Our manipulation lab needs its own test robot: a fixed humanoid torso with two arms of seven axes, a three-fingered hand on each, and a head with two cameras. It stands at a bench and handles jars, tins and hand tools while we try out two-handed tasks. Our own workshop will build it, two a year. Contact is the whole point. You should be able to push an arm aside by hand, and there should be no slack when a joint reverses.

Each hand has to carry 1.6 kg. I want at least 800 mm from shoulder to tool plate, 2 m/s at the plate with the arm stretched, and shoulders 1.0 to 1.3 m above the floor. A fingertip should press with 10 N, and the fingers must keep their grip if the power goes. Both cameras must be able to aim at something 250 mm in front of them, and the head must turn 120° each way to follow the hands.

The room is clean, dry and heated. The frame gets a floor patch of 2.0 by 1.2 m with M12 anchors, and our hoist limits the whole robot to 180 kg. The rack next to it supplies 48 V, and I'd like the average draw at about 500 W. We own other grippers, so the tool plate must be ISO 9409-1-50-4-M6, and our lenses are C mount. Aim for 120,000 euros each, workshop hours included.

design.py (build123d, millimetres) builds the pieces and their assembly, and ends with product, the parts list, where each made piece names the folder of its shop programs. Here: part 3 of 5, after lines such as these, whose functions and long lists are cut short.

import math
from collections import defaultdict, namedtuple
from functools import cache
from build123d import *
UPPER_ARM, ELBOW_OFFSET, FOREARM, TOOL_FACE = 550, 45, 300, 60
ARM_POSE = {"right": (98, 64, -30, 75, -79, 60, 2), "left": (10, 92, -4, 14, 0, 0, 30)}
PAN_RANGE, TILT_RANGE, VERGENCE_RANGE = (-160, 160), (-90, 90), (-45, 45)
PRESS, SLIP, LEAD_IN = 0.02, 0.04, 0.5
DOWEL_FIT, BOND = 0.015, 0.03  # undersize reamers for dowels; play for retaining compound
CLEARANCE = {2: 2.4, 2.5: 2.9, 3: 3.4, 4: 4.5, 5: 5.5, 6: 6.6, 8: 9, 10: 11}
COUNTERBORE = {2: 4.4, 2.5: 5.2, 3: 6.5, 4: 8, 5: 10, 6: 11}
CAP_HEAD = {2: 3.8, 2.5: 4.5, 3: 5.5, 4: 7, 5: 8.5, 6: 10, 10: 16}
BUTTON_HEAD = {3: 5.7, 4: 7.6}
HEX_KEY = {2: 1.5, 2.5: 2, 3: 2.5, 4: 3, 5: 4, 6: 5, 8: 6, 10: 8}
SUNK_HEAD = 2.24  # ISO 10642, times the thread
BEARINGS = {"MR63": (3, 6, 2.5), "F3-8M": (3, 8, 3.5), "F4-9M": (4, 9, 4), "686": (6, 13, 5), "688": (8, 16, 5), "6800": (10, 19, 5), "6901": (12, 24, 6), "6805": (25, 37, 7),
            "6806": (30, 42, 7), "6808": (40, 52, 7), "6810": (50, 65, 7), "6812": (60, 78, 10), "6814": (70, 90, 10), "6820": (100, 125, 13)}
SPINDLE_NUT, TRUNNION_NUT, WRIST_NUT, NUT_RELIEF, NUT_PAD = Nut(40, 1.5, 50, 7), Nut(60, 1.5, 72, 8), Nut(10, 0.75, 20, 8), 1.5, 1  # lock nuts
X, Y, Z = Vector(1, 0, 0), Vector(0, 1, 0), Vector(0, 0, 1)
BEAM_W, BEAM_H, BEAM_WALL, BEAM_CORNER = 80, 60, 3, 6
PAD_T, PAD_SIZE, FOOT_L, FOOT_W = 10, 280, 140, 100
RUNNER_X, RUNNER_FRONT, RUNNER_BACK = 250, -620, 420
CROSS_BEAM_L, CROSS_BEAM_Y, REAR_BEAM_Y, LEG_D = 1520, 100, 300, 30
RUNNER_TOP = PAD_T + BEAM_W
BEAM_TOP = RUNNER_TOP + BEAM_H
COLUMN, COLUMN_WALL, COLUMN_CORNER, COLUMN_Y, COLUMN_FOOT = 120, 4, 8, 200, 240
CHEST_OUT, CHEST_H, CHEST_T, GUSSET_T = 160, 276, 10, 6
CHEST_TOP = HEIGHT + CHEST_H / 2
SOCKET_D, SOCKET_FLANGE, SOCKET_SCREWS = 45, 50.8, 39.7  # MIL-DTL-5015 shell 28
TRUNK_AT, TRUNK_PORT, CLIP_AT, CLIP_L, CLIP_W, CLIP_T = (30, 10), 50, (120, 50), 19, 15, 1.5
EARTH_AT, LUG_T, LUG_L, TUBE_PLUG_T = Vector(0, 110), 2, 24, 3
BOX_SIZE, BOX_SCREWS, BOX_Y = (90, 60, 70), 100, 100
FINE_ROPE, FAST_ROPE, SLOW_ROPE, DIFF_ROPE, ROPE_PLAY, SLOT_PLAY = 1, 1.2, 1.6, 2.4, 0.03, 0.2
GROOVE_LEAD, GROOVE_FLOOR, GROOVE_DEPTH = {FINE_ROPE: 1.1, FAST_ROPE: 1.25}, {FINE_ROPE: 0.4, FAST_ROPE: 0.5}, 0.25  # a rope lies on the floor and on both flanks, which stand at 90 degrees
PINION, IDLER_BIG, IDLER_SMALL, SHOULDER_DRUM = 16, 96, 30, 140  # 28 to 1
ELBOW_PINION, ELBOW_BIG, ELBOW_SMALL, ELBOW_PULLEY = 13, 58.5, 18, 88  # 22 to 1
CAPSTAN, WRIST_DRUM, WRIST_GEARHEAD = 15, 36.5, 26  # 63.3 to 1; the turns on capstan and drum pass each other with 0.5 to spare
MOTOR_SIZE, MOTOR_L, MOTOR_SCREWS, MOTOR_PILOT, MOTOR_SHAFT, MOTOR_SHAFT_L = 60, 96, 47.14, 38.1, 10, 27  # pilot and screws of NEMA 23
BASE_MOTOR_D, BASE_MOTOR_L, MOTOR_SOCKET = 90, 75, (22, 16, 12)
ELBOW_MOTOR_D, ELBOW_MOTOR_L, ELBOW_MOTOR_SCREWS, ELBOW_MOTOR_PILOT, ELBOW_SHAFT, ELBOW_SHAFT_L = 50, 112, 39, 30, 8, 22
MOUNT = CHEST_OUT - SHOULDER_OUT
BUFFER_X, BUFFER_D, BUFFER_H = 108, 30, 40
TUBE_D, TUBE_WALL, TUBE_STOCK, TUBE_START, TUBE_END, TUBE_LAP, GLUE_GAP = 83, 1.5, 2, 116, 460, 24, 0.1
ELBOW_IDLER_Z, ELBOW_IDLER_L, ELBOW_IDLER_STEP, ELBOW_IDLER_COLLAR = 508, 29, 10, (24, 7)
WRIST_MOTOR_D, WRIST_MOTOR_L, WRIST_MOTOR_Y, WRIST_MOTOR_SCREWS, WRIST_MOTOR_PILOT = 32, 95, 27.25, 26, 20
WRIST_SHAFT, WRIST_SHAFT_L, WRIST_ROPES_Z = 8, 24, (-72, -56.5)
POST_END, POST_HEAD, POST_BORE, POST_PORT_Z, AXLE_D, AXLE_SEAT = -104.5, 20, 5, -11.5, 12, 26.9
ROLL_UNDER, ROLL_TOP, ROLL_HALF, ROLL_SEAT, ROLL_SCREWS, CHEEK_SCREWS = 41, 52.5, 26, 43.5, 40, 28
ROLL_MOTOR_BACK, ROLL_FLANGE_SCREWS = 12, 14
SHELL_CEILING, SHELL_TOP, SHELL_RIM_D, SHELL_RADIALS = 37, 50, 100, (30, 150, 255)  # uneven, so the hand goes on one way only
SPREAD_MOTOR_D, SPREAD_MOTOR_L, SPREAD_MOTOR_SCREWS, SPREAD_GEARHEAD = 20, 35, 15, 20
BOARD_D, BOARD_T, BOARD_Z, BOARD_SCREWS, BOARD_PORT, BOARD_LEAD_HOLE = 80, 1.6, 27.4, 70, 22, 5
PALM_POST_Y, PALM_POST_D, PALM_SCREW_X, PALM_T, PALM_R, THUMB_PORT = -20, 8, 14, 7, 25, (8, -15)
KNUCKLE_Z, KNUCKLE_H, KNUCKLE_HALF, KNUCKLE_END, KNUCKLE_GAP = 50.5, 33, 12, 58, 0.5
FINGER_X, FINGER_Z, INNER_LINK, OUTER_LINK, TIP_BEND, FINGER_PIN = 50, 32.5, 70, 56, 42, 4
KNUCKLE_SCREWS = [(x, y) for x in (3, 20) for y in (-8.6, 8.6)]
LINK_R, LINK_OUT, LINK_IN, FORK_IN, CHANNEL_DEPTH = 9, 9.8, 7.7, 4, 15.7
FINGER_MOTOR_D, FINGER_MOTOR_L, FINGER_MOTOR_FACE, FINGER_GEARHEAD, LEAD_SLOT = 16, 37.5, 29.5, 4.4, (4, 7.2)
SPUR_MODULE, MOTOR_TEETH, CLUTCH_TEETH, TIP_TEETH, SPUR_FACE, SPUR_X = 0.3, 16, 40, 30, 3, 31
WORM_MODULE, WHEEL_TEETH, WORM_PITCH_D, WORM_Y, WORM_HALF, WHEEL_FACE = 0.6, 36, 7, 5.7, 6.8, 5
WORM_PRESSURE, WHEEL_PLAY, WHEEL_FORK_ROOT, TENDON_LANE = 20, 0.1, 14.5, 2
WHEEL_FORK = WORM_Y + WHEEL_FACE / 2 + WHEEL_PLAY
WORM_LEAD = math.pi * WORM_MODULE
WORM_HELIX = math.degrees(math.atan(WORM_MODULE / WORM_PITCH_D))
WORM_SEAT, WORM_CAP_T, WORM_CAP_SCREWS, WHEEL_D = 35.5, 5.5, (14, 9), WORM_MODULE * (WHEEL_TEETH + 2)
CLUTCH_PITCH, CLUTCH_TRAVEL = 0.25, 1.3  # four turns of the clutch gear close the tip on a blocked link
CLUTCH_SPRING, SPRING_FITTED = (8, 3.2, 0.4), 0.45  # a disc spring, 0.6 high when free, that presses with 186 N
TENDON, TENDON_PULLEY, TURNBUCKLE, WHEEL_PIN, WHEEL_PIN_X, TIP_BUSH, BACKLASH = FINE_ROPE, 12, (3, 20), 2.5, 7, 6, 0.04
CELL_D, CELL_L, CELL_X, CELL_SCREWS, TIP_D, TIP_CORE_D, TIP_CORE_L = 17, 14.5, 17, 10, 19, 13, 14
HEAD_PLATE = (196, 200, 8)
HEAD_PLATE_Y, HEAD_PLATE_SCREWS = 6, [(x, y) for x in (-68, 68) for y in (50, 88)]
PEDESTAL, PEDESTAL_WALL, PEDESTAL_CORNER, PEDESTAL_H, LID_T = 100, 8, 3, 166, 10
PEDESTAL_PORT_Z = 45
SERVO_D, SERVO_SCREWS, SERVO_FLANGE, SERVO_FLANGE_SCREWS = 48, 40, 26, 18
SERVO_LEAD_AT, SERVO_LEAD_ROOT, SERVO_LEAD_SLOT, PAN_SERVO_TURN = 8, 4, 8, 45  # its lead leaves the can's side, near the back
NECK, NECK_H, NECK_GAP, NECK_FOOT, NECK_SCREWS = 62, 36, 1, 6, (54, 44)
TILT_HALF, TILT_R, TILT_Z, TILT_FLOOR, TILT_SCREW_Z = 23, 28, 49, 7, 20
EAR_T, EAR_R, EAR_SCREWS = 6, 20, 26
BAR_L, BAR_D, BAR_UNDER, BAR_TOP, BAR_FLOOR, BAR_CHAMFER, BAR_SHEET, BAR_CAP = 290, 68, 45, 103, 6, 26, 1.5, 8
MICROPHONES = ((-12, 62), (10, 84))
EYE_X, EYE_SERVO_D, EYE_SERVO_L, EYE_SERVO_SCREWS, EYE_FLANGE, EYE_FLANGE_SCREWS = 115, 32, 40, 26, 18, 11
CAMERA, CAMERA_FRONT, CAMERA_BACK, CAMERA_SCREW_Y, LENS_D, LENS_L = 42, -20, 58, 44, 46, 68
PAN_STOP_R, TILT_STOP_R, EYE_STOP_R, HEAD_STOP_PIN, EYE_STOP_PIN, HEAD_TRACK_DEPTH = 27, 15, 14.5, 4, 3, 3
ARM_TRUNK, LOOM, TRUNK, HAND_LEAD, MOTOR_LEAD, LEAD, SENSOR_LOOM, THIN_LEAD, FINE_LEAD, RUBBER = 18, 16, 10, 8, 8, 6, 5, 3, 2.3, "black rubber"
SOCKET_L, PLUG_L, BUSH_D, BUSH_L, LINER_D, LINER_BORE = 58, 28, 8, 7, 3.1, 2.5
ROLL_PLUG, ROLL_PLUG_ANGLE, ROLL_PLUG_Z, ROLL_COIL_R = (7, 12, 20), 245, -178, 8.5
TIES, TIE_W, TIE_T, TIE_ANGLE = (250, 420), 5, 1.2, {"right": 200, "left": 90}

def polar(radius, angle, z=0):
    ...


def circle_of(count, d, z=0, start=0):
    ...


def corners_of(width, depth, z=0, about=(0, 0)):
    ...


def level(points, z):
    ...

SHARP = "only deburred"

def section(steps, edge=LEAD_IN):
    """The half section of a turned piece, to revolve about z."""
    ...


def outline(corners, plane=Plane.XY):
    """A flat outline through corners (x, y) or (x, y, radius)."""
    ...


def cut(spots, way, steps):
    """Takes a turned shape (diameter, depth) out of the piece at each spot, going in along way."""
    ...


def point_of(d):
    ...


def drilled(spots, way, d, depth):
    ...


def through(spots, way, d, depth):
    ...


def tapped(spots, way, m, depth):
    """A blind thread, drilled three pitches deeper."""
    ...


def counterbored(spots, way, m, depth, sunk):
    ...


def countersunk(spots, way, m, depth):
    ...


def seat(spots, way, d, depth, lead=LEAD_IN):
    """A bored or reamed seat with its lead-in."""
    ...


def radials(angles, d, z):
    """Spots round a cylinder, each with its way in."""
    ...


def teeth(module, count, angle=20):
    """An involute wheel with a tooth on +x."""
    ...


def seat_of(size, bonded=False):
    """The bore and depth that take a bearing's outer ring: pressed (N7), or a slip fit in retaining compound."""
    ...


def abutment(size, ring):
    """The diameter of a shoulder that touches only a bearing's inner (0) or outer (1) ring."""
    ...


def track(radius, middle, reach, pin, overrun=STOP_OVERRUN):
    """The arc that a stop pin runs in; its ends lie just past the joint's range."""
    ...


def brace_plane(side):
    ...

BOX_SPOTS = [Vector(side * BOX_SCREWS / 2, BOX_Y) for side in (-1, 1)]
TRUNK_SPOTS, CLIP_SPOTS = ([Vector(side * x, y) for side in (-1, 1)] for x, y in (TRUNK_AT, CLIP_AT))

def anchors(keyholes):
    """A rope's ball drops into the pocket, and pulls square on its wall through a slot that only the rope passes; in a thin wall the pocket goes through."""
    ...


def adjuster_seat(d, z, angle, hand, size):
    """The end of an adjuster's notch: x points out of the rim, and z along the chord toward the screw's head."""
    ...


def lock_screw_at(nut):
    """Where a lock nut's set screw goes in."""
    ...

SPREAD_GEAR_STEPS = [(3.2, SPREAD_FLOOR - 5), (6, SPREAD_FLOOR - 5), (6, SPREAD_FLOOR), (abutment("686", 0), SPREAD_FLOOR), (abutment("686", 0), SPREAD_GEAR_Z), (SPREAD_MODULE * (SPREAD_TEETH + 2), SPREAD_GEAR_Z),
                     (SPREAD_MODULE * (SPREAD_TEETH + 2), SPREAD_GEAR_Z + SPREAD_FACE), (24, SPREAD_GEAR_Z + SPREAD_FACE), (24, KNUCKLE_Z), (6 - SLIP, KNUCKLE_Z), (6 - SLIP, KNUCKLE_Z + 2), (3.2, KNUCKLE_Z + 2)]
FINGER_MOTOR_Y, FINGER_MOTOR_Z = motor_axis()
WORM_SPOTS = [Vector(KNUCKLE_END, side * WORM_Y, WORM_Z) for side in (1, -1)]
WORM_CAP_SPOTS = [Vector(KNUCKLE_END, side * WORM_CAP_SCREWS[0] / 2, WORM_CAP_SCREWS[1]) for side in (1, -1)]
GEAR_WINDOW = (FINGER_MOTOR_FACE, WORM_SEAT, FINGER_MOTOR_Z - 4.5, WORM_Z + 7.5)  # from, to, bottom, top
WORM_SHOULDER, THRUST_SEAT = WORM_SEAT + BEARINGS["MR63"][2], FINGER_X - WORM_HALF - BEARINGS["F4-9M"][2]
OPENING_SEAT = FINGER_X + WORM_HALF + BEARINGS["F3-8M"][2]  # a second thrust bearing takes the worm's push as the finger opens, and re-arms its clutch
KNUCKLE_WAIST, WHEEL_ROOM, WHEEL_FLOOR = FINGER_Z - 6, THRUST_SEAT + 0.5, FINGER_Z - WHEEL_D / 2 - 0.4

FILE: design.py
WORM_CAP_H = FINGER_Z - LINK_R - 0.2  # just under the open finger
MOTOR_GRUB_X = 23


def lead_slot():
    """The motor's lead slides along it to the spread axis, as the motor goes in."""
    half = LEAD_SLOT[0] / 2
    return outline([(-KNUCKLE_HALF - 4, -half), (0, -half, 1.6), (0, half, 1.6), (-KNUCKLE_HALF - 4, half)], Plane.XY.offset(LEAD_SLOT[1]))

def make_knuckle():
    """Houses a finger's motor and worms; z is its spread axis."""
    side = Plane.XZ.offset(-KNUCKLE_HALF)
    with BuildPart() as part:
        extrude(outline([(-KNUCKLE_HALF, 0), (KNUCKLE_END, 0), (KNUCKLE_END, FINGER_Z + 8, 7.9), (FINGER_X - 8, FINGER_Z + 8, 7.9), (FINGER_X - 8, KNUCKLE_WAIST, 2.1), (28, KNUCKLE_WAIST, 2.1), (28, KNUCKLE_H),
                         (-KNUCKLE_HALF, KNUCKLE_H)], side), 2 * KNUCKLE_HALF)
        with BuildSketch():
            Circle(KNUCKLE_HALF)
            Rectangle(KNUCKLE_END, 2 * KNUCKLE_HALF, align=(Align.MIN, Align.CENTER))
        extrude(amount=2 * KNUCKLE_H, mode=Mode.INTERSECT)
        left, right, bottom, top = GEAR_WINDOW
        extrude(outline([(left, bottom, 2.1), (right, bottom, 2.1), (right, top, 2.1), (left, top, 2.1)], side), 2 * KNUCKLE_HALF, mode=Mode.SUBTRACT)
        room = LINK_OUT + 0.2
        extrude(outline([(WHEEL_ROOM, -room, 2.1), (KNUCKLE_END + 1, -room), (KNUCKLE_END + 1, room), (WHEEL_ROOM, room, 2.1)], Plane.XY.offset(WHEEL_FLOOR)), KNUCKLE_H, mode=Mode.SUBTRACT)
        through([(FINGER_X, -KNUCKLE_HALF, FINGER_Z)], Y, FINGER_PIN - DOWEL_FIT, 2 * KNUCKLE_HALF)  # reamed
        through([(-KNUCKLE_HALF, FINGER_MOTOR_Y, FINGER_MOTOR_Z)], X, FINGER_MOTOR_D, FINGER_MOTOR_FACE + KNUCKLE_HALF - 1.5)
        through([(-KNUCKLE_HALF, FINGER_MOTOR_Y, FINGER_MOTOR_Z)], X, 6, FINGER_MOTOR_FACE + KNUCKLE_HALF)
        through(WORM_SPOTS, -X, seat_of("F4-9M", True)[0], KNUCKLE_END - THRUST_SEAT)  # a thrust bearing takes the worm's push in a grasp
        through(WORM_SPOTS, -X, seat_of("MR63", True)[0], KNUCKLE_END - right)
        tapped(WORM_CAP_SPOTS, -X, 2.5, 7.5)
        through([(0, 0, 0)], Z, 6 - DOWEL_FIT, KNUCKLE_H)  # reamed in one, for the spread gear and the upper pivot
        extrude(lead_slot(), LEAD_SLOT[1], dir=-Z, mode=Mode.SUBTRACT)
        tapped(level(KNUCKLE_SCREWS, 0), Z, 2.5, 4)
        tapped([(PALM_SCREW_X, 0, KNUCKLE_H)], -Z, 4, 7.2)
        through([(MOTOR_GRUB_X, FINGER_MOTOR_Y, KNUCKLE_H)], -Z, 3, KNUCKLE_H - FINGER_MOTOR_Z - 6)  # M3 set screw for the motor
    return part.part


def thrust_pockets():
    """Their floors, in the worm cap; they are open toward its top edge."""
    width = seat_of("F3-8M", True)[0]
    with BuildSketch(Plane.XY.offset(OPENING_SEAT - KNUCKLE_END)) as sketch:
        with Locations(*[(p.Y, p.Z + width) for p in WORM_SPOTS]):
            SlotCenterToCenter(2 * width, width, rotation=90)
    return sketch.sketch.faces()


def make_worm_cap():
    """Lies with y up the knuckle and z along the worms."""
    flat = lambda spots, z: [(p.Y, p.Z, z) for p in spots]
    with BuildPart() as part:
        extrude(outline([(-KNUCKLE_HALF, 0, 2), (KNUCKLE_HALF, 0, 2), (KNUCKLE_HALF, WORM_CAP_H, 2), (-KNUCKLE_HALF, WORM_CAP_H, 2)]), WORM_CAP_T)
        extrude(thrust_pockets(), WORM_CAP_T, dir=-Z, mode=Mode.SUBTRACT)
        through(flat(WORM_SPOTS, 0), Z, seat_of("MR63", True)[0], WORM_CAP_T)
        countersunk(flat(WORM_CAP_SPOTS, WORM_CAP_T), -Z, 2.5, WORM_CAP_T)
    return part.part


WORM_ROOT, WORM_TIP = WORM_PITCH_D - 2.5 * WORM_MODULE, WORM_PITCH_D + 2 * WORM_MODULE
WORM_END, WORM_TAIL = SPUR_X - CLUTCH_TRAVEL - FINGER_X, KNUCKLE_END + WORM_CAP_T - 0.4 - FINGER_X
WORM_NECK = BEARINGS["F4-9M"][0] + 0.008  # m5: the thrust bearing's washer is pressed on
WORM_STEPS = [(0, WORM_END), (3, WORM_END), (3, WORM_SHOULDER - FINGER_X), (WORM_NECK, WORM_SHOULDER - FINGER_X), (WORM_NECK, -WORM_HALF), (WORM_TIP, -WORM_HALF), (WORM_TIP, WORM_HALF), (3, WORM_HALF),
              (3, WORM_TAIL), (0, WORM_TAIL)]


def worm_groove(d):
    """The width of the worm's groove at that diameter."""
    return WORM_LEAD / 2 + (d - WORM_PITCH_D) * math.tan(math.radians(WORM_PRESSURE))


@cache
def worm():
    """One right-hand start; the groove is on +x at z = 0."""
    with BuildPart() as groove:
        with BuildLine():
            Helix(WORM_LEAD, WORM_LEAD, WORM_PITCH_D / 2)
        with BuildSketch(Plane.XZ):
            Polygon(*[(d / 2, side * worm_groove(d) / 2) for d, side in ((WORM_ROOT, -1), (WORM_TIP + 0.2, -1), (WORM_TIP + 0.2, 1), (WORM_ROOT, 1))], align=None)
        sweep(is_frenet=True)
    with BuildPart() as part:
        revolve(section(WORM_STEPS, 0.2), Axis.Z)
        turns = math.ceil(WORM_HALF / WORM_LEAD + 0.5)
        for k in range(-turns, turns):
            add(Pos(0, 0, k * WORM_LEAD) * groove.part, mode=Mode.SUBTRACT)
    return part.part


SLEEVE_L = WORM_SEAT - SPUR_X - SPUR_FACE - SPRING_FITTED
CLUTCH_SLEEVE_STEPS = [(3.05, 0), (CLUTCH_SPRING[0], 0), (CLUTCH_SPRING[0], SLEEVE_L - 0.2), (abutment("MR63", 0), SLEEVE_L - 0.2), (abutment("MR63", 0), SLEEVE_L), (3.05, SLEEVE_L)]


def make_clutch_sleeve():
    with BuildPart() as part:
        revolve(section(CLUTCH_SLEEVE_STEPS, 0), Axis.Z)
    return part.part


def make_base_worm():  # its inner end is threaded M3 x 0.25 for the clutch gear
    return worm()


def make_tip_worm():
    return worm()


WHEEL_HUB = WORM_Y - WHEEL_FACE / 2 - WHEEL_PLAY
WHEEL_STEPS = [(FINGER_PIN + SLIP, -WHEEL_FACE / 2 - WHEEL_HUB), (TENDON_PULLEY - TENDON, -WHEEL_FACE / 2 - WHEEL_HUB), (TENDON_PULLEY - TENDON, -WHEEL_FACE / 2), (WHEEL_D, -WHEEL_FACE / 2),
               (WHEEL_D, WHEEL_FACE / 2), (FINGER_PIN + SLIP, WHEEL_FACE / 2)]
WHEEL_KEYHOLE = (TENDON_PULLEY - TENDON, TENDON_LANE - WORM_Y, 180, TENDON)


def make_worm_wheel():  # with the tendon's drum; the teeth run through at the worm's lead angle, and get their throat by lapping with their hardened worm
    twist = math.degrees(math.tan(math.radians(WORM_HELIX)) / (WORM_MODULE * WHEEL_TEETH / 2))
    with BuildPart() as part:
        loft([Pos(0, 0, z) * Rot(0, 0, z * twist) * teeth(WORM_MODULE, WHEEL_TEETH, WORM_PRESSURE) for z in (-WHEEL_FACE / 2, 0, WHEEL_FACE / 2)])
        with BuildSketch(Plane.XY.offset(-WHEEL_FACE / 2)):
            Circle((TENDON_PULLEY - TENDON) / 2)
        extrude(amount=-WHEEL_HUB)
        through([(0, 0, WHEEL_FACE / 2)], -Z, FINGER_PIN + SLIP, WHEEL_FACE + WHEEL_HUB)
        through([(WHEEL_PIN_X, 0, WHEEL_FACE / 2)], -Z, WHEEL_PIN - DOWEL_FIT, WHEEL_FACE)  # reamed
        anchors([WHEEL_KEYHOLE])
    return part.part


def make_inner_link():
    """Lies with z along its pivots; the gripping side is -y."""
    with BuildPart() as part:
        with BuildSketch():
            with Locations((INNER_LINK / 2, 0)):
                SlotCenterToCenter(INNER_LINK, 2 * LINK_R)
        extrude(amount=LINK_OUT, both=True)
        back = Plane.XZ.offset(-LINK_R)
        for near, far, half in ((WHEEL_FORK_ROOT, -2 * LINK_R, WHEEL_FORK), (INNER_LINK - 13, INNER_LINK + 2 * LINK_R, LINK_IN)):
            extrude(outline([(far, -half), (near, -half, 3.1), (near, half, 3.1), (far, half)], back), 2 * LINK_R, mode=Mode.SUBTRACT)
        extrude(outline([(0, -FORK_IN), (INNER_LINK, -FORK_IN), (INNER_LINK, FORK_IN), (0, FORK_IN)], back), CHANNEL_DEPTH, mode=Mode.SUBTRACT)  # the tendon's channel
        through([(0, 0, -LINK_OUT)], Z, FINGER_PIN + SLIP, 2 * LINK_OUT)  # reamed
        through([(INNER_LINK, 0, -LINK_OUT)], Z, FINGER_PIN - DOWEL_FIT, 2 * LINK_OUT)  # reamed; the tip's pin is fast in both cheeks
        through([(WHEEL_PIN_X, 0, LINK_OUT)], -Z, WHEEL_PIN - DOWEL_FIT, LINK_OUT - WHEEL_FORK)  # reamed
    return part.part


CELL_SPOTS = [Vector(CELL_X, side * CELL_SCREWS / 2, 0) for side in (-1, 1)]
FORK_ROOT, OUTER_HALF = 12, LINK_IN - 0.1


def make_outer_link():
    half = OUTER_HALF
    with BuildPart() as part:
        with BuildSketch():
            Circle(CELL_D / 2)
            Rectangle(CELL_X, CELL_D, align=(Align.MIN, Align.CENTER))
        extrude(amount=half, both=True)
        extrude(outline([(-CELL_D, -FORK_IN), (FORK_ROOT, -FORK_IN, 2.1), (FORK_ROOT, FORK_IN, 2.1), (-CELL_D, FORK_IN)], Plane.XZ), CELL_D, both=True, mode=Mode.SUBTRACT)
        through([(0, 0, -half)], Z, TIP_BUSH, 2 * half)  # reamed
        through(CELL_SPOTS, -X, CLEARANCE[2], CELL_X - FORK_ROOT)
    return part.part


TIP_PULLEY_STEPS = [(TIP_BUSH, 0.1 - FORK_IN), (TENDON_PULLEY - TENDON, 0.1 - FORK_IN), (TENDON_PULLEY - TENDON, FORK_IN - 0.1), (TIP_BUSH, FORK_IN - 0.1)]
TIP_CORE_STEPS = [(CLEARANCE[3], 0), (TIP_CORE_D, 0), (TIP_CORE_D, TIP_CORE_L), (COUNTERBORE[3], TIP_CORE_L), (COUNTERBORE[3], 5), (CLEARANCE[3], 5)]
TIP_L, TIP_GAP, TIP_KEYHOLE = OUTER_LINK - CELL_X - CELL_L, 1, (TENDON_PULLEY - TENDON, -TENDON_LANE, 75, TENDON, 4)


def make_tip_pulley():
    with BuildPart() as part:
        revolve(section(TIP_PULLEY_STEPS, 0.3), Axis.Z)
        anchors([TIP_KEYHOLE])
    return part.part


def make_tip_bush():  # pressed through the outer link and its pulley, and runs on the pin
    bore, outside = FINGER_PIN + SLIP, TIP_BUSH + 1.5 * PRESS
    with BuildPart() as part:
        revolve(section([(bore, -OUTER_HALF), (outside, -OUTER_HALF), (outside, OUTER_HALF), (bore, OUTER_HALF)], 0.2), Axis.Z)
    return part.part


def make_tip_core():
    with BuildPart() as part:
        revolve(section(TIP_CORE_STEPS, 0.3), Axis.Z)
    return part.part


def make_fingertip():
    with BuildPart() as part:
        with BuildSketch(Plane.XY.offset(TIP_GAP)):
            Circle(TIP_D / 2)
        extrude(amount=TIP_L - TIP_GAP, taper=1)
        fillet(part.edges().sort_by(Axis.Z)[-1], TIP_D / 2 - 1)
        through([(0, 0, 0)], Z, TIP_CORE_D + 0.05, TIP_CORE_L)
    return part.part


# ---------------------------------------------------------------- Head
PEDESTAL_SPOTS = circle_of(4, PEDESTAL - PEDESTAL_WALL)
NECK_SPOTS = corners_of(*NECK_SCREWS)
HEAD_PORT = 14


def make_head_plate():
    with BuildPart() as part:
        with BuildSketch():
            with Locations((0, HEAD_PLATE_Y)):
                RectangleRounded(*HEAD_PLATE[:2], 4)
        extrude(amount=HEAD_PLATE[2])
        countersunk(PEDESTAL_SPOTS, Z, 4, HEAD_PLATE[2])
        countersunk(level(HEAD_PLATE_SCREWS, HEAD_PLATE[2]), -Z, 6, HEAD_PLATE[2])
    return part.part


def make_pedestal():
    with BuildPart() as part:
        with BuildSketch():
            RectangleRounded(PEDESTAL, PEDESTAL, PEDESTAL_CORNER)
            Rectangle(PEDESTAL - 2 * PEDESTAL_WALL, PEDESTAL - 2 * PEDESTAL_WALL, mode=Mode.SUBTRACT)
        extrude(amount=PEDESTAL_H)
        tapped(PEDESTAL_SPOTS, Z, 4, 10)
        tapped(level(PEDESTAL_SPOTS, PEDESTAL_H), -Z, 3, 9)
        through([(PEDESTAL / 2, 0, PEDESTAL_PORT_Z)], -X, 12, PEDESTAL_WALL)  # tapped M12 x 1
    return part.part


def make_pedestal_lid():
    with BuildPart() as part:
        with BuildSketch():
            RectangleRounded(PEDESTAL, PEDESTAL, PEDESTAL_CORNER)
            Circle(SERVO_FLANGE / 2 + 1, mode=Mode.SUBTRACT)
        extrude(amount=LID_T)
        seat([(0, 0, 0)], Z, SERVO_D + 0.1, LID_T - TILT_FLOOR + 1)
        countersunk(level(PEDESTAL_SPOTS, LID_T), -Z, 3, LID_T)
        countersunk(circle_of(4, SERVO_SCREWS, LID_T, 45 + PAN_SERVO_TURN), -Z, 3, LID_T)
        through([(0, PAN_STOP_R, 0)], Z, HEAD_STOP_PIN - DOWEL_FIT, LID_T)  # reamed
    return part.part


def pan_track():
    return Pos(0, 0, HEAD_TRACK_DEPTH) * track(PAN_STOP_R, 90, PAN_RANGE[1], HEAD_STOP_PIN)


def tilt_track():
    return Pos(0, 0, HEAD_TRACK_DEPTH) * track(TILT_STOP_R, 270, TILT_RANGE[1], HEAD_STOP_PIN)


def eye_track():
    return Pos(0, 0, BRACKET_H - HEAD_TRACK_DEPTH) * track(EYE_STOP_R, 270, VERGENCE_RANGE[1], EYE_STOP_PIN)


def make_neck():
    with BuildPart() as part:
        with BuildSketch():
            RectangleRounded(NECK, NECK, 3)
        extrude(amount=NECK_H)
        through([(0, 0, NECK_H)], -Z, 40, NECK_H - 8)
        through(circle_of(4, SERVO_FLANGE_SCREWS, 0, 45), Z, CLEARANCE[3], 8)
        tapped(level(NECK_SPOTS, NECK_H), -Z, 3, 8)
        extrude(pan_track(), HEAD_TRACK_DEPTH, dir=-Z, mode=Mode.SUBTRACT)
    return part.part


TILT_LEAD_X = TILT_FLOOR + SERVO_LEAD_AT - TILT_HALF


def servo_lead_slot():
    """Its floor lies inside the bore; the servo's lead slides along it from the mouth, as the servo goes in."""
    with BuildSketch(Plane((TILT_HALF, SERVO_D / 2 - 1, TILT_Z), x_dir=X, z_dir=Y)) as sketch:
        SlotCenterToCenter(2 * (TILT_HALF - TILT_LEAD_X), SERVO_LEAD_SLOT)
    return sketch.sketch.face()


def make_tilt_housing(slotted=True):
    """Stands on z = 0; the tilt axis lies along x. Its outside is milled before the lead slot."""
    with BuildPart() as part:
        with BuildSketch():
            Rectangle(NECK, NECK)
        extrude(amount=NECK_FOOT)
        with BuildSketch(Plane.YZ):
            Rectangle(2 * TILT_R, TILT_Z, align=(Align.CENTER, Align.MIN))
            with Locations((0, TILT_Z)):
                Circle(TILT_R)
        extrude(amount=TILT_HALF, both=True)
        seat([(TILT_HALF, 0, TILT_Z)], -X, SERVO_D + 1, 2 * TILT_HALF - TILT_FLOOR)
        through([(-TILT_HALF, 0, TILT_Z)], X, abutment("686", 1), TILT_FLOOR)
        seat([(-TILT_HALF, 0, TILT_Z)], X, *seat_of("686", True), 0.3)
        through([(-TILT_HALF, 0, TILT_Z - TILT_STOP_R)], X, HEAD_STOP_PIN - DOWEL_FIT, TILT_FLOOR)  # reamed
        tapped([(0, -TILT_R, TILT_SCREW_Z)], Y, 4, 7)
        countersunk([(-TILT_HALF, p.X, TILT_Z + p.Y) for p in circle_of(4, SERVO_SCREWS, 0, 45)], X, 3, TILT_FLOOR)
        through(NECK_SPOTS, Z, CLEARANCE[3], NECK_FOOT)
        if slotted:
            extrude(servo_lead_slot(), TILT_R, dir=Y, mode=Mode.SUBTRACT)
    return part.part


def make_tilt_ear():
    """Lies with z along the tilt axis and y toward the bar."""
    with BuildPart() as part:
        with BuildSketch():
            Circle(EAR_R)
            Rectangle(2 * EAR_R, BAR_UNDER, align=(Align.CENTER, Align.MIN))
        extrude(amount=EAR_T)
        through([(0, 0, 0)], Z, BEARINGS["686"][0] - DOWEL_FIT, EAR_T)  # reamed
        countersunk(circle_of(4, SERVO_FLANGE_SCREWS, EAR_T, 45), -Z, 3, EAR_T)
        tapped([(side * EAR_SCREWS / 2, BAR_UNDER, EAR_T / 2) for side in (-1, 1)], -Y, 3, 8)
        extrude(tilt_track(), HEAD_TRACK_DEPTH, dir=-Z, mode=Mode.SUBTRACT)
    return part.part


FLOOR_L, FLOOR_D = BAR_L - 2 * BAR_CAP, BAR_D - 2 * BAR_SHEET
EAR_SPOTS = corners_of(2 * (TILT_HALF + 1) + EAR_T, EAR_SCREWS, BAR_FLOOR)
CAP_SCREWS = (-22, 22)


def make_bar_floor():
    with BuildPart() as part:
        with BuildSketch():
            Rectangle(FLOOR_L, FLOOR_D)
            with GridLocations(2 * EYE_X, 0, 2, 1):
                Circle(EYE_FLANGE / 2 + 0.5, mode=Mode.SUBTRACT)
        extrude(amount=BAR_FLOOR)
        through(level(EAR_SPOTS, 0), Z, CLEARANCE[3], BAR_FLOOR)
        for side in (-1, 1):
            countersunk([p + X * side * EYE_X for p in circle_of(3, EYE_SERVO_SCREWS, 0, 90)], Z, 2.5, BAR_FLOOR)
            through([(side * EYE_X, -EYE_STOP_R, 0)], Z, EYE_STOP_PIN - DOWEL_FIT, BAR_FLOOR)  # reamed
            tapped([(side * FLOOR_L / 2, y, BAR_FLOOR / 2) for y in CAP_SCREWS], -side * X, 3, 8)
    return part.part


def bar_corners(inset):
    """The bar's section as (y, z), that far inside its cover."""
    half, top, slant = BAR_D / 2 - inset, BAR_TOP - inset, inset * math.tan(math.radians(22.5))
    bend = 2 * BAR_SHEET - inset
    return [(half, BAR_UNDER), (half, top, bend), (BAR_CHAMFER - BAR_D / 2 + slant, top, bend), (-half, BAR_TOP - BAR_CHAMFER - slant, bend), (-half, BAR_UNDER)]


COVER_SCREW_SPOTS = [(Vector(0, (BAR_CHAMFER - BAR_D) / 2, BAR_TOP - BAR_CHAMFER / 2), Vector(0, 1, -1).normalized()), (Vector(0, BAR_D / 2, BAR_UNDER + 22), -Y)]
BAR_PORT = Vector(0, BAR_D / 2, BAR_UNDER + 30)


def make_bar_cover():
    with BuildPart() as part:
        extrude(outline(bar_corners(0), Plane.YZ), BAR_L / 2, both=True)
        extrude(outline(bar_corners(BAR_SHEET), Plane.YZ), BAR_L / 2, both=True, mode=Mode.SUBTRACT)
        for spot, way in COVER_SCREW_SPOTS:
            through([spot + X * side * (BAR_L - BAR_CAP) / 2 for side in (-1, 1)], way, CLEARANCE[3], BAR_SHEET)
        through([BAR_PORT], -Y, HEAD_PORT, BAR_SHEET)
    return part.part


def make_bar_cap():
    """Lies with z along the bar, centred on its thickness."""
    with BuildPart() as part:
        extrude(outline(bar_corners(BAR_SHEET)), BAR_CAP / 2, both=True)
        through([(y, BAR_UNDER + BAR_FLOOR / 2, -BAR_CAP / 2) for y in CAP_SCREWS], Z, CLEARANCE[3], BAR_CAP)
        through(level(MICROPHONES, -BAR_CAP / 2), Z, 8, BAR_CAP)  # tapped M8
        for spot, way in COVER_SCREW_SPOTS:
            inner = spot + way * BAR_SHEET
            tapped([(inner.Y, inner.Z, 0)], (way.Y, way.Z, 0), 3, 6)
    return part.part


BRACKET_H = BAR_UNDER - 1 - CAMERA / 2
BRACKET_SPOTS = circle_of(3, EYE_FLANGE_SCREWS, 0, 90)


def make_camera_bracket():
    with BuildPart() as part:
        extrude(outline([(CAMERA_FRONT + 2, 0), (CAMERA_BACK - 4, 0), (CAMERA_BACK - 4, 6), (20, 6, 8.5), (20, BRACKET_H), (CAMERA_FRONT + 2, BRACKET_H)], Plane.YZ), CAMERA / 2 - 1, both=True)
        counterbored(BRACKET_SPOTS, Z, 2.5, BRACKET_H, BRACKET_H - 7)
        through([(0, CAMERA_SCREW_Y, 0)], Z, 6.6, 6)  # for the camera's 1/4-20 foot
        drilled([(0, CAMERA_SCREW_Y - 30, 0)], Z, 3 - DOWEL_FIT, 6)  # reamed, for its locating pin
        extrude(eye_track(), HEAD_TRACK_DEPTH, dir=Z, mode=Mode.SUBTRACT)
    return part.part


# ---------------------------------------------------------------- Bought parts
def turned(steps, edge=0):
    with BuildPart() as part:
        revolve(section(steps, edge), Axis.Z)
    return part.part


def make_screw(kind, m, length):
    tip = [(0, -length), (m - 0.24 * m, -length), (m, 0.12 * m - length)]
    head, top = {"Cap": ([(m, 0), (CAP_HEAD.get(m), 0), (CAP_HEAD.get(m), 0.9 * m), (0.9 * CAP_HEAD.get(m, 0), m)], m),
                 "Button": ([(m, 0), (BUTTON_HEAD.get(m), 0), (BUTTON_HEAD.get(m), 0.08 * m), (0.85 * BUTTON_HEAD.get(m, 0), 0.3 * m), (m, 0.55 * m)], 0.55 * m),
                 "Sunk": ([(m, -0.62 * m), (SUNK_HEAD * m, 0)], 0), "Set": ([(m, 0)], 0)}[kind]
    with BuildPart() as part:
        revolve(section([*tip, *head, (0, top)], 0), Axis.Z)
        with BuildSketch(Plane.XY.offset(top)):
            RegularPolygon(HEX_KEY[m] / 2 * {"Cap": 1, "Set": 0.6}.get(kind, 0.8), 6, major_radius=False)
        extrude(amount=-0.4 * m, mode=Mode.SUBTRACT)
    return part.part


def make_dowel(d, length):
    return turned([(0, 0), (d, 0), (d, length), (0, length)], 0.1 * d)


def make_bearing(size, ring):
    bore, outside, width = BEARINGS[size]
    race = bore + 0.32 * (outside - bore)
    small, large = ((bore, race), (race + 0.2, outside))[ring]
    if size[0] == "F":  # the shaft's washer with the balls, and the housing's washer
        small, large, low, high = ((bore, outside - 0.2, 1.3, width), (bore + 0.2, outside, 0, 1.2))[ring]
        return turned([(small, low), (large, low), (large, high), (small, high)], 0.1)
    return turned([(small, 0), (large, 0), (large, width), (small, width)], 0.3 if bore > 5 else 0.1)


def make_lock_nut(nut):
    """Its set screw presses a threaded brass pad into the shaft's thread."""
    with BuildPart() as part:
        revolve(section([(nut.thread, 0), (nut.thread + 4, 0), (nut.outside, NUT_RELIEF), (nut.outside, nut.width), (nut.thread, nut.width)], 0.3), Axis.Z)
        with PolarLocations(nut.outside / 2, 4, 45):
            Box(3, max(3, nut.thread / 9), 2 * nut.width, mode=Mode.SUBTRACT)
        through([lock_screw_at(nut)], -X, 4, lock_screw_l(nut))
    return part.part


def lock_screw_l(nut):
    return (nut.outside - nut.thread) // 2 - NUT_PAD


def motor_socket(at, size=MOTOR_SOCKET):
    """A keyed socket with its plug."""
    with BuildPart() as part:
        with Locations(at):
            Box(*size)
        fillet(part.edges().filter_by(Axis.Z), 1.5)
    return part.part


def motor_case(steps, spots, m, depth, rotor, socket=None):
    """A round case below z = 0, with tapped holes in its face and room for what turns in it."""
    with BuildPart() as part:
        revolve(section(steps), Axis.Z)
        cut([(0, 0, 0)], Z, [(0, -rotor[1] - 0.1), (rotor[0] + 0.2, -rotor[1] - 0.1), (rotor[0] + 0.2, 20), (0, 20)])
        if spots:
            through(spots, -Z, m, depth)
        if socket:
            add(socket)
    return part.part


def can(d, length, pilot, rise):
    return [(0, -length), (d, -length), (d, 0), *([(pilot - SLIP, 0), (pilot - SLIP, rise)] if rise else []), (0, rise)]


MOTOR_SPOTS, ELBOW_MOTOR_SPOTS = corners_of(MOTOR_SCREWS, MOTOR_SCREWS), circle_of(4, ELBOW_MOTOR_SCREWS, 0, 45)
WRIST_MOTOR_SPOTS, SPREAD_FACE_SPOTS = circle_of(2, WRIST_MOTOR_SCREWS), circle_of(2, SPREAD_MOTOR_SCREWS, 0, 90)
SMALL_SOCKET, BASE_SOCKET_AT = (10, 10, 12), Vector(-BASE_MOTOR_D / 2, 0, -25)
WRIST_SOCKET_AT, ROLL_SOCKET_AT = Vector(-WRIST_MOTOR_D / 2 - 3, 0, 13 - WRIST_MOTOR_L), Vector(0, -19, ROLL_MOTOR_BACK + 8 - ROLL_UNDER)


def make_servo_motor():
    with BuildPart() as part:
        with BuildSketch() as flange:
            Rectangle(MOTOR_SIZE, MOTOR_SIZE)
            chamfer(flange.vertices(), 6)
        extrude(amount=-14)
        revolve(section(can(MOTOR_SIZE - 1, MOTOR_L, MOTOR_PILOT, 2), 2), Axis.Z)
        through([(0, 0, 2)], -Z, MOTOR_SHAFT + 0.2, 62.1)
        through(MOTOR_SPOTS, -Z, 4, 10)
        add(motor_socket((0, 0, -MOTOR_L - MOTOR_SOCKET[2] / 2)))
    return part.part


def make_motor_shaft(d, length):
    with BuildPart() as part:
        revolve(section([(0, -60), (d, -60), (d, length), (0, length)]), Axis.Z)
        with Locations((d / 2, 0, length)):
            Box(1, d, 2 * (length - 5), mode=Mode.SUBTRACT)
    return part.part


def make_base_motor():
    return motor_case(can(BASE_MOTOR_D, BASE_MOTOR_L, MOTOR_PILOT, 2), MOTOR_SPOTS, 4, 10, (MOTOR_SHAFT, 60), motor_socket(BASE_SOCKET_AT))


def make_elbow_motor():
    return motor_case(can(ELBOW_MOTOR_D, ELBOW_MOTOR_L, ELBOW_MOTOR_PILOT, 2), ELBOW_MOTOR_SPOTS, 4, 10, (ELBOW_SHAFT, 60), motor_socket((0, 0, -ELBOW_MOTOR_L - MOTOR_SOCKET[2] / 2)))


def make_wrist_motor():
    return motor_case(can(WRIST_MOTOR_D, WRIST_MOTOR_L, WRIST_MOTOR_PILOT, 2), WRIST_MOTOR_SPOTS, 3, 6, (WRIST_SHAFT, 20), motor_socket(WRIST_SOCKET_AT, SMALL_SOCKET))


def make_finger_motor():
    return motor_case(can(FINGER_MOTOR_D - SLIP, FINGER_MOTOR_L - 1.5, 6, 1.5), [], 0, 0, (2, 15))


def make_spread_motor():
    return motor_case(can(SPREAD_MOTOR_D, SPREAD_MOTOR_L, 6, 3), SPREAD_FACE_SPOTS, 2, 5, (3, 12))


def make_shaft(d, inside, outside):
    return turned([(0, -inside), (d, -inside), (d, outside), (0, outside)], 0.2)


def make_roll_motor():
    rise = ROLL_SEAT - ROLL_UNDER
    with BuildPart() as part:
        with BuildSketch():
            RectangleRounded(ROLL_SCREWS + 8, ROLL_SCREWS + 8, 4)
        extrude(amount=-3)
        revolve(section([(0, ROLL_MOTOR_BACK - ROLL_UNDER), (32, ROLL_MOTOR_BACK - ROLL_UNDER), (32, -3), (42 - SLIP, -3), (42 - SLIP, rise), (39, rise), (39, 0), (0, 0)], 0), Axis.Z)
        through([(0, 0, 0)], -Z, 22.2, 8.1)
        through(corners_of(ROLL_SCREWS, ROLL_SCREWS), -Z, CLEARANCE[3], 3)
        add(motor_socket(ROLL_SOCKET_AT, SMALL_SOCKET))
    return part.part


def make_output_flange(d, inside, outside, spots, m):
    with BuildPart() as part:
        revolve(section([(0, -inside), (d, -inside), (d, outside), (0, outside)], 0.3), Axis.Z)
        through(level(spots, outside), -Z, m, 7)
    return part.part


SERVO_SPOTS, SERVO_FLANGE_SPOTS, SERVO_RISE = circle_of(4, SERVO_SCREWS, 0, 45), circle_of(4, SERVO_FLANGE_SCREWS, 0, 45), TILT_FLOOR
EYE_SERVO_SPOTS, ROLL_FLANGE_SPOTS = circle_of(3, EYE_SERVO_SCREWS, 0, 90), circle_of(3, ROLL_FLANGE_SCREWS)
SERVO_BODY = 2 * TILT_HALF + 1 - TILT_FLOOR - SERVO_RISE
SERVO_LEAD = Vector(SERVO_D / 2 + SERVO_LEAD_ROOT, 0, SERVO_LEAD_AT - SERVO_BODY)


def make_head_servo():
    with BuildPart() as part:
        add(motor_case(can(SERVO_D, SERVO_BODY, 0, 0), SERVO_SPOTS, 3, 7, (SERVO_FLANGE, 10)))
        through(level(SERVO_SPOTS, -SERVO_BODY), Z, 3, 7)
        with BuildSketch(Plane(SERVO_LEAD, z_dir=-X)):
            Circle(LEAD / 2 + 0.5)
        extrude(amount=SERVO_LEAD_ROOT + 1)
    return part.part


def make_eye_servo():
    return motor_case(can(EYE_SERVO_D, EYE_SERVO_L, 0, 0), EYE_SERVO_SPOTS, 2.5, 6, (EYE_FLANGE, 10))


def make_camera():
    """Looks along -y, with its foot on top."""
    with BuildPart() as part:
        with BuildSketch(Plane.XZ.offset(-CAMERA_BACK)):
            RectangleRounded(CAMERA, CAMERA, 4)
        extrude(amount=CAMERA_BACK - CAMERA_FRONT)
        through([(0, CAMERA_FRONT, 0)], Y, 25.4, 6)  # C mount, 1 inch x 32
        through([(0, CAMERA_SCREW_Y, CAMERA / 2)], -Z, 6.35, 9)  # 1/4-20
        through([(0, CAMERA_SCREW_Y - 30, CAMERA / 2)], -Z, 3.1, 4)
    return part.part


def make_lens():
    return turned([(0, -4), (25.4, -4), (25.4, 0), (38, 0), (38, 6), (LENS_D, 10), (LENS_D, 40), (LENS_D - 3, 40), (LENS_D - 3, 44), (LENS_D, 44), (LENS_D, LENS_L), (LENS_D - 6, LENS_L), (LENS_D - 6, LENS_L - 6), (0, LENS_L - 6)], 0.5)


def make_lens_glass():
    return turned([(0, LENS_L - 6), (LENS_D - 6, LENS_L - 6), (LENS_D - 6, LENS_L + 2), (LENS_D - 9, LENS_L + 2), (LENS_D - 11, LENS_L - 3), (0, LENS_L - 1)])


def make_camera_screw():
    return turned([(0, -12.7), (6.35, -12.7), (6.35, 0), (9.5, 0), (9.5, 6.35), (4.8, 6.35), (4.8, 3), (0, 3)], 0.4)


def make_microphone():
    return turned([(0, -7), (8, -7), (8, 0), (15, 0), (17, 3), (17, 12), (13, 17), (0, 18)])


def make_load_cell():
    with BuildPart() as part:
        revolve(section([(0, 0), (CELL_D, 0), (CELL_D, CELL_L), (0, CELL_L)], 0.3), Axis.Z)
        through(circle_of(2, CELL_SCREWS), Z, 2, 4)
        through([(0, 0, CELL_L)], -Z, 3, 6)
    return part.part


def make_buffer():
    return turned([(0, -10), (8, -10), (8, 0), (BUFFER_D, 0), (BUFFER_D, BUFFER_H - 3), (BUFFER_D - 6, BUFFER_H), (0, BUFFER_H)])


def make_clutch_spring():
    outside, bore, thickness = CLUTCH_SPRING
    return turned([(bore, 0), (outside, SPRING_FITTED - thickness), (outside, SPRING_FITTED), (bore, thickness)])


def make_rope_adjuster(size):
    """A hollow screw, which is threaded on its rope before the ball is swaged. The ball lies in a closed seat under the hexagon socket, and a key turns it along the notch."""
    head, socket = size.notch - 0.4, 0.3 * size.head
    floor = size.head - socket - size.ball
    with BuildPart() as part:
        revolve(section([(size.bore, -size.thread), (size.m, -size.thread), (size.m, 0), (head, 0), (head, size.head), (size.ball, size.head, SHARP), (size.ball, floor + point_of(size.ball - size.bore)), (size.bore, floor)], 0.2), Axis.Z)
        with BuildSketch(Plane.XY.offset(size.head)):
            RegularPolygon((size.key + 0.05) / 2, 6, major_radius=False)
        extrude(amount=-socket, mode=Mode.SUBTRACT)
    return part.part

STANDOFF_L = SHELL_CEILING - BOARD_Z - BOARD_T


def make_standoff():
    with BuildPart() as part:
        with BuildSketch():
            RegularPolygon(2.5, 6, major_radius=False)
        extrude(amount=STANDOFF_L)
        revolve(section([(0, 0), (3, 0), (3, STANDOFF_L + 6), (0, STANDOFF_L + 6)], 0.3), Axis.Z)
        through([(0, 0, 0)], Z, 3, 7)
    return part.part


def make_small_socket(d=12):
    return turned([(0, -7), (d, -7), (d, 0), (d + 4, 0), (d + 4, 3), (d + 1, 3), (d + 1, 20), (10, PLUG_L), (0, PLUG_L)], 0.3)


CLIP_EYE = Vector(CLIP_L, 0, LOOM / 2 + CLIP_T + 0.1)


def make_loom_clip():
    with BuildPart() as part:
        with BuildSketch(Plane.XZ):
            with Locations((CLIP_EYE.X, CLIP_EYE.Z)):
                Circle(LOOM / 2 + CLIP_T)
            with Locations((-7, 0)):
                Rectangle(CLIP_L + 7, CLIP_T, align=Align.MIN)
        extrude(amount=CLIP_W / 2, both=True)
        through([CLIP_EYE - Y * CLIP_W / 2], Y, LOOM, CLIP_W)
        through([(0, 0, 0)], Z, CLEARANCE[6], CLIP_T)
    return part.part


def make_arm_socket():
    with BuildPart() as part:
        with BuildSketch():
            RectangleRounded(SOCKET_FLANGE, SOCKET_FLANGE, 4)
        extrude(amount=3)
        revolve(section([(0, -16), (SOCKET_D - 1, -16), (SOCKET_D - 1, 14), (SOCKET_D + 2, 14), (SOCKET_D + 2, 32), (SOCKET_D - 4, 32), (SOCKET_D - 10, SOCKET_L), (0, SOCKET_L)]), Axis.Z)
        through(corners_of(SOCKET_SCREWS, SOCKET_SCREWS), Z, CLEARANCE[3], 3)
    return part.part


def make_earth_lug():
    with BuildPart() as part:
        with BuildSketch():
            Circle(6)
            Rectangle(LUG_L / 2, 6, align=(Align.MIN, Align.CENTER))
            Circle(CLEARANCE[6] / 2, mode=Mode.SUBTRACT)
        extrude(amount=LUG_T)
        with BuildSketch(Plane.YZ.offset(LUG_L / 2 - 2)):
            with Locations((0, 3.3)):
                Circle(3.2)
        extrude(amount=LUG_L / 2 + 2)
    return part.part


def make_tube_plug():
    with BuildPart() as part:
        with BuildSketch():
            RectangleRounded(BEAM_W, BEAM_H, BEAM_CORNER)
        extrude(amount=-TUBE_PLUG_T)
        with BuildSketch():
            RectangleRounded(BEAM_W - 2 * BEAM_WALL, BEAM_H - 2 * BEAM_WALL, BEAM_CORNER - BEAM_WALL)
            RectangleRounded(BEAM_W - 4 * BEAM_WALL, BEAM_H - 4 * BEAM_WALL, 1, mode=Mode.SUBTRACT)
        extrude(amount=14)
    return part.part


def make_lead_bush():
    with BuildPart() as part:
        revolve(section([(POST_BORE, 0, SHARP), (BUSH_D, 0), (BUSH_D, BUSH_L), (POST_BORE, BUSH_L, SHARP)], 0.3), Axis.Z)
        fillet(part.edges().filter_by(GeomType.CIRCLE).group_by(SortBy.RADIUS)[0], 1)
    return part.part


def make_lead_liner():  # keeps a finger's lead off the bore and edges of its spread gear
    low, high = SPREAD_GEAR_STEPS[0][1] - 1, SPREAD_GEAR_STEPS[-1][1] + 1
    return turned([(LINER_BORE, low), (LINER_D, low), (LINER_D, high), (LINER_BORE, high)])


def make_roll_plug():
    """Plug and socket together, on a foot that sticks to a wrist motor's side; the motor's axis is z."""
    height, width, length = ROLL_PLUG
    with BuildPart() as part:
        with BuildSketch():
            with Locations((WRIST_MOTOR_D / 2 + height / 2 - 1, 0)):
                RectangleRounded(height + 2, width, 1)
            Circle(WRIST_MOTOR_D / 2, mode=Mode.SUBTRACT)
        extrude(amount=length)
    return part.part


def make_junction_box():
    with BuildPart() as part:
        with BuildSketch():
            RectangleRounded(*BOX_SIZE[:2], 5)
        extrude(amount=BOX_SIZE[2])
        with BuildSketch():
            SlotCenterToCenter(BOX_SCREWS, 14)
        extrude(amount=3)
        through(circle_of(2, BOX_SCREWS), Z, CLEARANCE[4], 3)
    return part.part


def make_grommet(hole, lead, wall):
    return turned([(lead, -wall - 1), (hole + 2, -wall - 1), (hole + 2, -wall), (hole, -wall), (hole, 0), (hole + 3, 0), (hole + 2, 1.5), (lead, 1.5)])


def make_cable_tie():
    """Round the upper arm and the loom."""
    with BuildPart() as part:
        with BuildSketch():
            for thickness, mode in ((TIE_T, Mode.ADD), (0.02, Mode.SUBTRACT)):
                arm_r, lead_r, lead_at = TUBE_D / 2 + thickness, LOOM / 2 + thickness, (TUBE_D + LOOM) / 2
                sides = [strand(2 * arm_r, 2 * lead_r, lead_at, side) for side in (1, -1)]
                add(Face(Wire([Edge.make_three_point_arc(sides[0][0], (-arm_r, 0), sides[1][0]), Edge.make_line(*sides[1]), Edge.make_three_point_arc(sides[1][1], (lead_at + lead_r, 0), sides[0][1]),
                               Edge.make_line(*sides[0][::-1])])), mode=mode)
        extrude(amount=TIE_W / 2, both=True)
    return part.part


def wraps(pitch, rope, low, high, sunk=0):
    bore = pitch - rope + 2 * (ROPE_PLAY + sunk)
    return section([(bore, low), (pitch + rope, low), (pitch + rope, high), (bore, high)], 0)


def strand(first, second, span, side):
    """Where a rope leaves a drum at the origin and meets one at x = span."""
    angle = side * math.degrees(math.acos((first - second) / 2 / span))
    return polar(first / 2, angle), X * span + polar(second / 2, angle)


def make_rope(first, second, span, rope, turns, sides=(1,), twin=False, groove=0):
    """A rope anchored on two drums, the first of which may have a groove; turns gives how far its wraps reach along each, from its lane at z = 0. A twin rope is doubled, and has two strands side by side."""
    with BuildPart() as part:
        for x, pitch, (low, high), sunk in zip((0, span), (first, second), turns, (groove, 0)):
            revolve(Pos(x, 0, 0) * wraps(pitch, rope, low - rope / 2, high + rope / 2, sunk), Axis((x, 0, 0), Z))
        for side in sides:
            start, end = strand(first + 2 * groove, second, span, side)
            for lane in (-rope / 2, rope / 2) if twin else (0,):
                extrude(Plane(start + Z * lane, z_dir=end - start) * Face(Wire.make_circle(0.42 * rope)), (end - start).length)
    return part.part


def make_slow_rope(small, drum, span):
    return make_rope(small, drum, span, SLOW_ROPE, ((-11, SLOW_ROPE / 2), (-SLOW_ROPE / 2, SLOW_ROPE / 2)), (-1,), True)


def make_fast_rope(big, span):
    return make_rope(PINION, big, span, FAST_ROPE, ((-20, 0), (-3, 0)), groove=GROOVE_DEPTH)


def make_wrist_rope():
    return make_rope(CAPSTAN, WRIST_DRUM, WRIST_MOTOR_Y, FINE_ROPE, ((-3.5, FINE_ROPE / 2), (-2, FINE_ROPE / 2)), twin=True, groove=GROOVE_DEPTH)


def make_elbow_rope():
    return make_rope(ELBOW_SMALL, ELBOW_PULLEY, math.hypot(ELBOW_OFFSET, UPPER_ARM - ELBOW_IDLER_Z), FAST_ROPE, ((-FAST_ROPE / 2, 6), (-3, FAST_ROPE / 2)), (1,), True)


def make_long_rope():
    with BuildPart() as part:
        revolve(wraps(ELBOW_BIG, FINE_ROPE, -3, FINE_ROPE / 2), Axis.Z)
    return part.part


def make_tendon():
    """A loop with a ball for each pulley, closed and tensioned by a turnbuckle at the link's open back."""
    with BuildPart() as part:
        add(make_rope(TENDON_PULLEY, TENDON_PULLEY, INNER_LINK, TENDON, ((-0.5, 0.5), (-0.5, 0.5)), (1, -1)))
        with Locations((INNER_LINK / 2, TENDON_PULLEY / 2, 0)):
            Cylinder(TURNBUCKLE[0] / 2, TURNBUCKLE[1], rotation=(0, 90, 0))
    return part.part


def make_crossing_rope(output, other, gap, rope, width):
    """A differential's rope: on a step about z, and across the crossing point on to a step about y."""
    with BuildPart() as part:
        revolve(wraps(2 * (output - gap) + rope, rope, other + gap, other + gap + width), Axis.Z)
        revolve(Rot(-90, 0, 0) * wraps(2 * (other - gap) + rope, rope, output + gap, output + gap + width), Axis.Y)
    return part.part


# ---------------------------------------------------------------- Putting it together
places, body_of, screws_used, dowels_used, bearings_used = defaultdict(list), {}, {}, {}, []
joins, joints, stops, couples, drives, cables, tools = [], [], [], [], [], [], []
WORLD, FLIP, ACROSS = Location(), Rot(180, 0, 0), Rot(-90, 0, 0)
EARTH = Pos(EARTH_AT.X, EARTH_AT.Y, CHEST_TOP - CHEST_H) * FLIP


def spot(frame, point):
    return [round(c, 4) for c in (frame * Pos(*point)).position]


def heading(frame, way):
    return [round(c, 7) for c in (frame * Pos(*way)).position - frame.position]


def facing(origin, z_dir, x_dir=None):
    return Location(Plane(origin, x_dir=x_dir, z_dir=z_dir) if x_dir else Plane(origin, z_dir=z_dir))


def fit(piece, body, place, *joined):
    """One more copy of a piece; joined lists (other copy, kind of join)."""
    places[piece].append(place)
    name = f"{piece}-{len(places[piece])}"
    body_of[name] = body
    joins.extend([name, other, kind] for other, kind in joined)
    return name


def put(what, frame=None, way=Z, travel=60):
    """A step of assembly: copies, or a group of steps that is built aside, come in from that way."""
    what, steps, names = what if isinstance(what, list) else [what], [], []
    for item in what:
        steps += [item] if isinstance(item, dict) else []
        names.append("@" + item["group"] if isinstance(item, dict) else item)
    return steps + [{"put": names, **({"from": heading(frame, way), "travel": travel} if frame else {})}]


def group(name, steps):
    return {"group": name, "steps": steps}


def wound(*ropes):
    return [{"put": [rope], "in_place": "wound"} for rope in ropes]


def screws(kind, m, length, body, frame, spots, way, well=4):
    """Screws that go in along way; all but those of covers are set in medium threadlocker."""
    piece = f"{kind} screw M{m}x{length}"
    screws_used[piece] = (kind, m, length)
    return put([fit(piece, body, frame * facing(p, -Vector(way))) for p in spots], frame, -Vector(way), length + well)


def radial_screws(m, length, body, frame, angles, d, z, kind="Button"):
    return [step for spots, way in radials(angles, d, z) for step in screws(kind, m, length, body, frame, spots, way)]


def locked_nut(piece, nut, body, frame, travel, well=4):
    """A lock nut that is tightened along -z on a solid stack, and then locked."""
    return put(fit(piece, body, frame), frame, Z, travel) + screws("Set", 4, lock_screw_l(nut), body, frame, [lock_screw_at(nut)], -X, well)


def adjusting_screws(pulley, frame, seats, drop=0):
    """Each comes on its rope's end, and goes in along its notch; drop is how far it is first lowered into the notch."""
    steps = []
    for *where, size in seats:
        at = frame * Location(adjuster_seat(*where, size))
        screw = fit(f"Rope adjuster M{size.m}", body_of[pulley], at * Pos(0, 0, size.proud))
        steps += [{"put": [screw], "path": [heading(at, Z * size.thread), heading(at, X * drop)]}] if drop else put(screw, at, Z, size.thread)
    return steps


def dowel(d, length, place, *tight):
    dowels_used[piece := f"Dowel {d}x{length}"] = (d, length)
    return fit(piece, body_of[tight[0]], place, *[(other, "press") for other in tight])


def bearing(size, place, shaft, housing, seated="press", on_shaft="press"):
    bearings_used.append(size)  # shafts are drawn at the nominal size and turned to k5
    return [fit(f"Bearing {size} {ring}", body_of[other], place, (other, join)) for ring, other, join in (("inner", shaft, on_shaft), ("outer", housing, seated))]


def hinge(name, on, frame, way=Z, limits=None, pose=0):
    """A joint, which gives its name to the body that it moves."""
    joints.append({"name": name, "type": "hinge", "on": on, "moves": name, "at": spot(frame, (0, 0, 0)), "axis": heading(frame, way), **({"range": [end - pose for end in limits]} if limits else {})})
    return name


def roped(follower, driver, rope, **more):
    couples.append({"follows": body_of[follower], "drive": more.pop("drive", body_of[driver]), "between": [follower, driver], "belt": rope, **more})


def geared(follower, driver, ratio):
    couples.append({"follows": body_of[follower], "drive": body_of[driver], "ratio": ratio, "between": [follower, driver]})


def drive(joint, motor, rated, peak, speed, partner=None):
    drives.append({"joint": joint, "by": motor, "rated": rated, "peak": peak, "speed": speed, "brake": False, **({"with": partner} if partner else {})})


def towards(start, end, z):
    return Pos(*level([start], z)[0]) * Rot(0, 0, math.degrees(math.atan2(list(end)[1] - list(start)[1], list(end)[0] - list(start)[0])))


def in_mesh(turn, count, other, direction):
    """How far a wheel is turned that meshes with this one, and lies in that direction from it."""
    return direction + 180 + 180 / other - (turn - direction) * count / other


def cable(d, finish, *runs):
    """runs: (body, frame, point, direction); without a direction, the cable follows its neighbours."""
    points = [Vector(spot(run[1], run[2])) for run in runs]
    ways = [Vector(heading(run[1], run[3])) if len(run) > 3 else points[k + 1] - points[k - 1] for k, run in enumerate(runs)]
    cables.append({"d": d, "finish": finish, "through": [[run[0], list(p), list(way.normalized())] for run, p, way in zip(runs, points, ways)]})


def loom_clip(side):
    left = side == "left"
    return facing(CLIP_SPOTS[left] + Z * (CHEST_TOP - CHEST_H), -Z, X if left else -X)


def prow_forward(base):
    """An arm's mounting face, turned so that +y is its front edge."""
    return base * Rot(0, 0, 180 * (heading(base, Y)[1] > 0))


def floor_frame(bases):
    lying = lambda x, y: facing((x, y, RUNNER_TOP + BEAM_H / 2), X, Y)
    runners = [fit("Runner", "frame", facing((side * RUNNER_X, RUNNER_FRONT, PAD_T + BEAM_W / 2), Y, Z)) for side in (-1, 1)]
    feet = [fit("Runner foot", "frame", Pos(side * RUNNER_X, y, 0), (runner, "weld")) for side, runner in zip((-1, 1), runners) for y in (RUNNER_FRONT + FOOT_W / 2 + 10, RUNNER_BACK - FOOT_W / 2 - 10)]
    on_runners = [(runner, "weld") for runner in runners]
    beams = [fit("Cross beam", "frame", lying(-CROSS_BEAM_L / 2, CROSS_BEAM_Y), *on_runners), fit("Rear beam", "frame", lying(-RUNNER_X - BEAM_H / 2, REAR_BEAM_Y), *on_runners)]
    ends = [Pos(side * (CROSS_BEAM_L - BEAM_H) / 2, CROSS_BEAM_Y, 0) for side in (-1, 1)]
    legs = [fit("Leg", "frame", end * Pos(0, 0, PAD_T), (beams[0], "weld")) for end in ends]
    pads = [fit("Floor pad", "frame", end, (leg, "weld")) for end, leg in zip(ends, legs)]
    foot = fit("Column foot", "frame", Pos(0, COLUMN_Y, BEAM_TOP), *[(b, "weld") for b in beams])
    column = fit("Column", "frame", Pos(0, COLUMN_Y, BEAM_TOP + PAD_T), (foot, "weld"))
    braces = [fit(name, "frame", Location(brace_plane(side)), (column, "weld"), (runner, "weld")) for name, side, runner in zip(("Right brace", "Left brace"), (-1, 1), runners)]
    gussets = [fit(name, "frame", Pos(0, 0, z), (column, "weld")) for name, z in (("Bottom gusset", CHEST_TOP - CHEST_H), ("Top gusset", CHEST_TOP - GUSSET_T))]
    plates = [fit("Chest plate", "frame", prow_forward(base) * Pos(0, 0, MOUNT - CHEST_T), *[(g, "weld") for g in gussets]) for base in bases]
    weldment = (put(runners) + put(feet, WORLD, -Z) + put(beams, WORLD) + put(legs, WORLD, -Z, 100) + put(pads, WORLD, -Z) + put(foot, WORLD) + put(column, WORLD) + put(braces, WORLD, (0, -1, 1))
                + put(gussets[0], WORLD, Z, CHEST_H + 20) + put(gussets[1], WORLD) + put(plates[0], bases[0]) + put(plates[1], bases[1]))
    steps = put(group("weldment", weldment))
    for tube, piece, length in zip(runners + beams, ("Runner", "Runner", "Cross beam", "Rear beam"), (*[RUNNER_BACK - RUNNER_FRONT] * 2, CROSS_BEAM_L, 2 * RUNNER_X + BEAM_H)):
        start = places[piece][int(tube[-1]) - 1]
        for end in (start, start * Pos(0, 0, length) * FLIP):
            steps += put(fit("Tube plug", "frame", end, (tube, "press")), end, -Z, 20)
    steps += put(fit("Earth lug", "frame", EARTH), EARTH, Z, 10) + screws("Cap", 6, 8, "frame", EARTH, [(0, 0, LUG_T)], -Z)
    for trunk, side in zip(TRUNK_SPOTS, ARM_POSE):
        under, clip = Pos(trunk.X, trunk.Y, CHEST_TOP - CHEST_H) * FLIP, loom_clip(side)
        steps += put(fit("Trunk grommet", "frame", under), under, Z, 10) + put(fit("Loom clip", "frame", clip), clip, Z, 10) + screws("Cap", 6, 8, "frame", clip, [(0, 0, CLIP_T)], -Z)
    return steps + put(fit("Junction box", "frame", Pos(0, BOX_Y, CHEST_TOP)), WORLD) + screws("Cap", 4, 8, "frame", WORLD, level(BOX_SPOTS, CHEST_TOP + 3), -Z, BOX_SIZE[2])
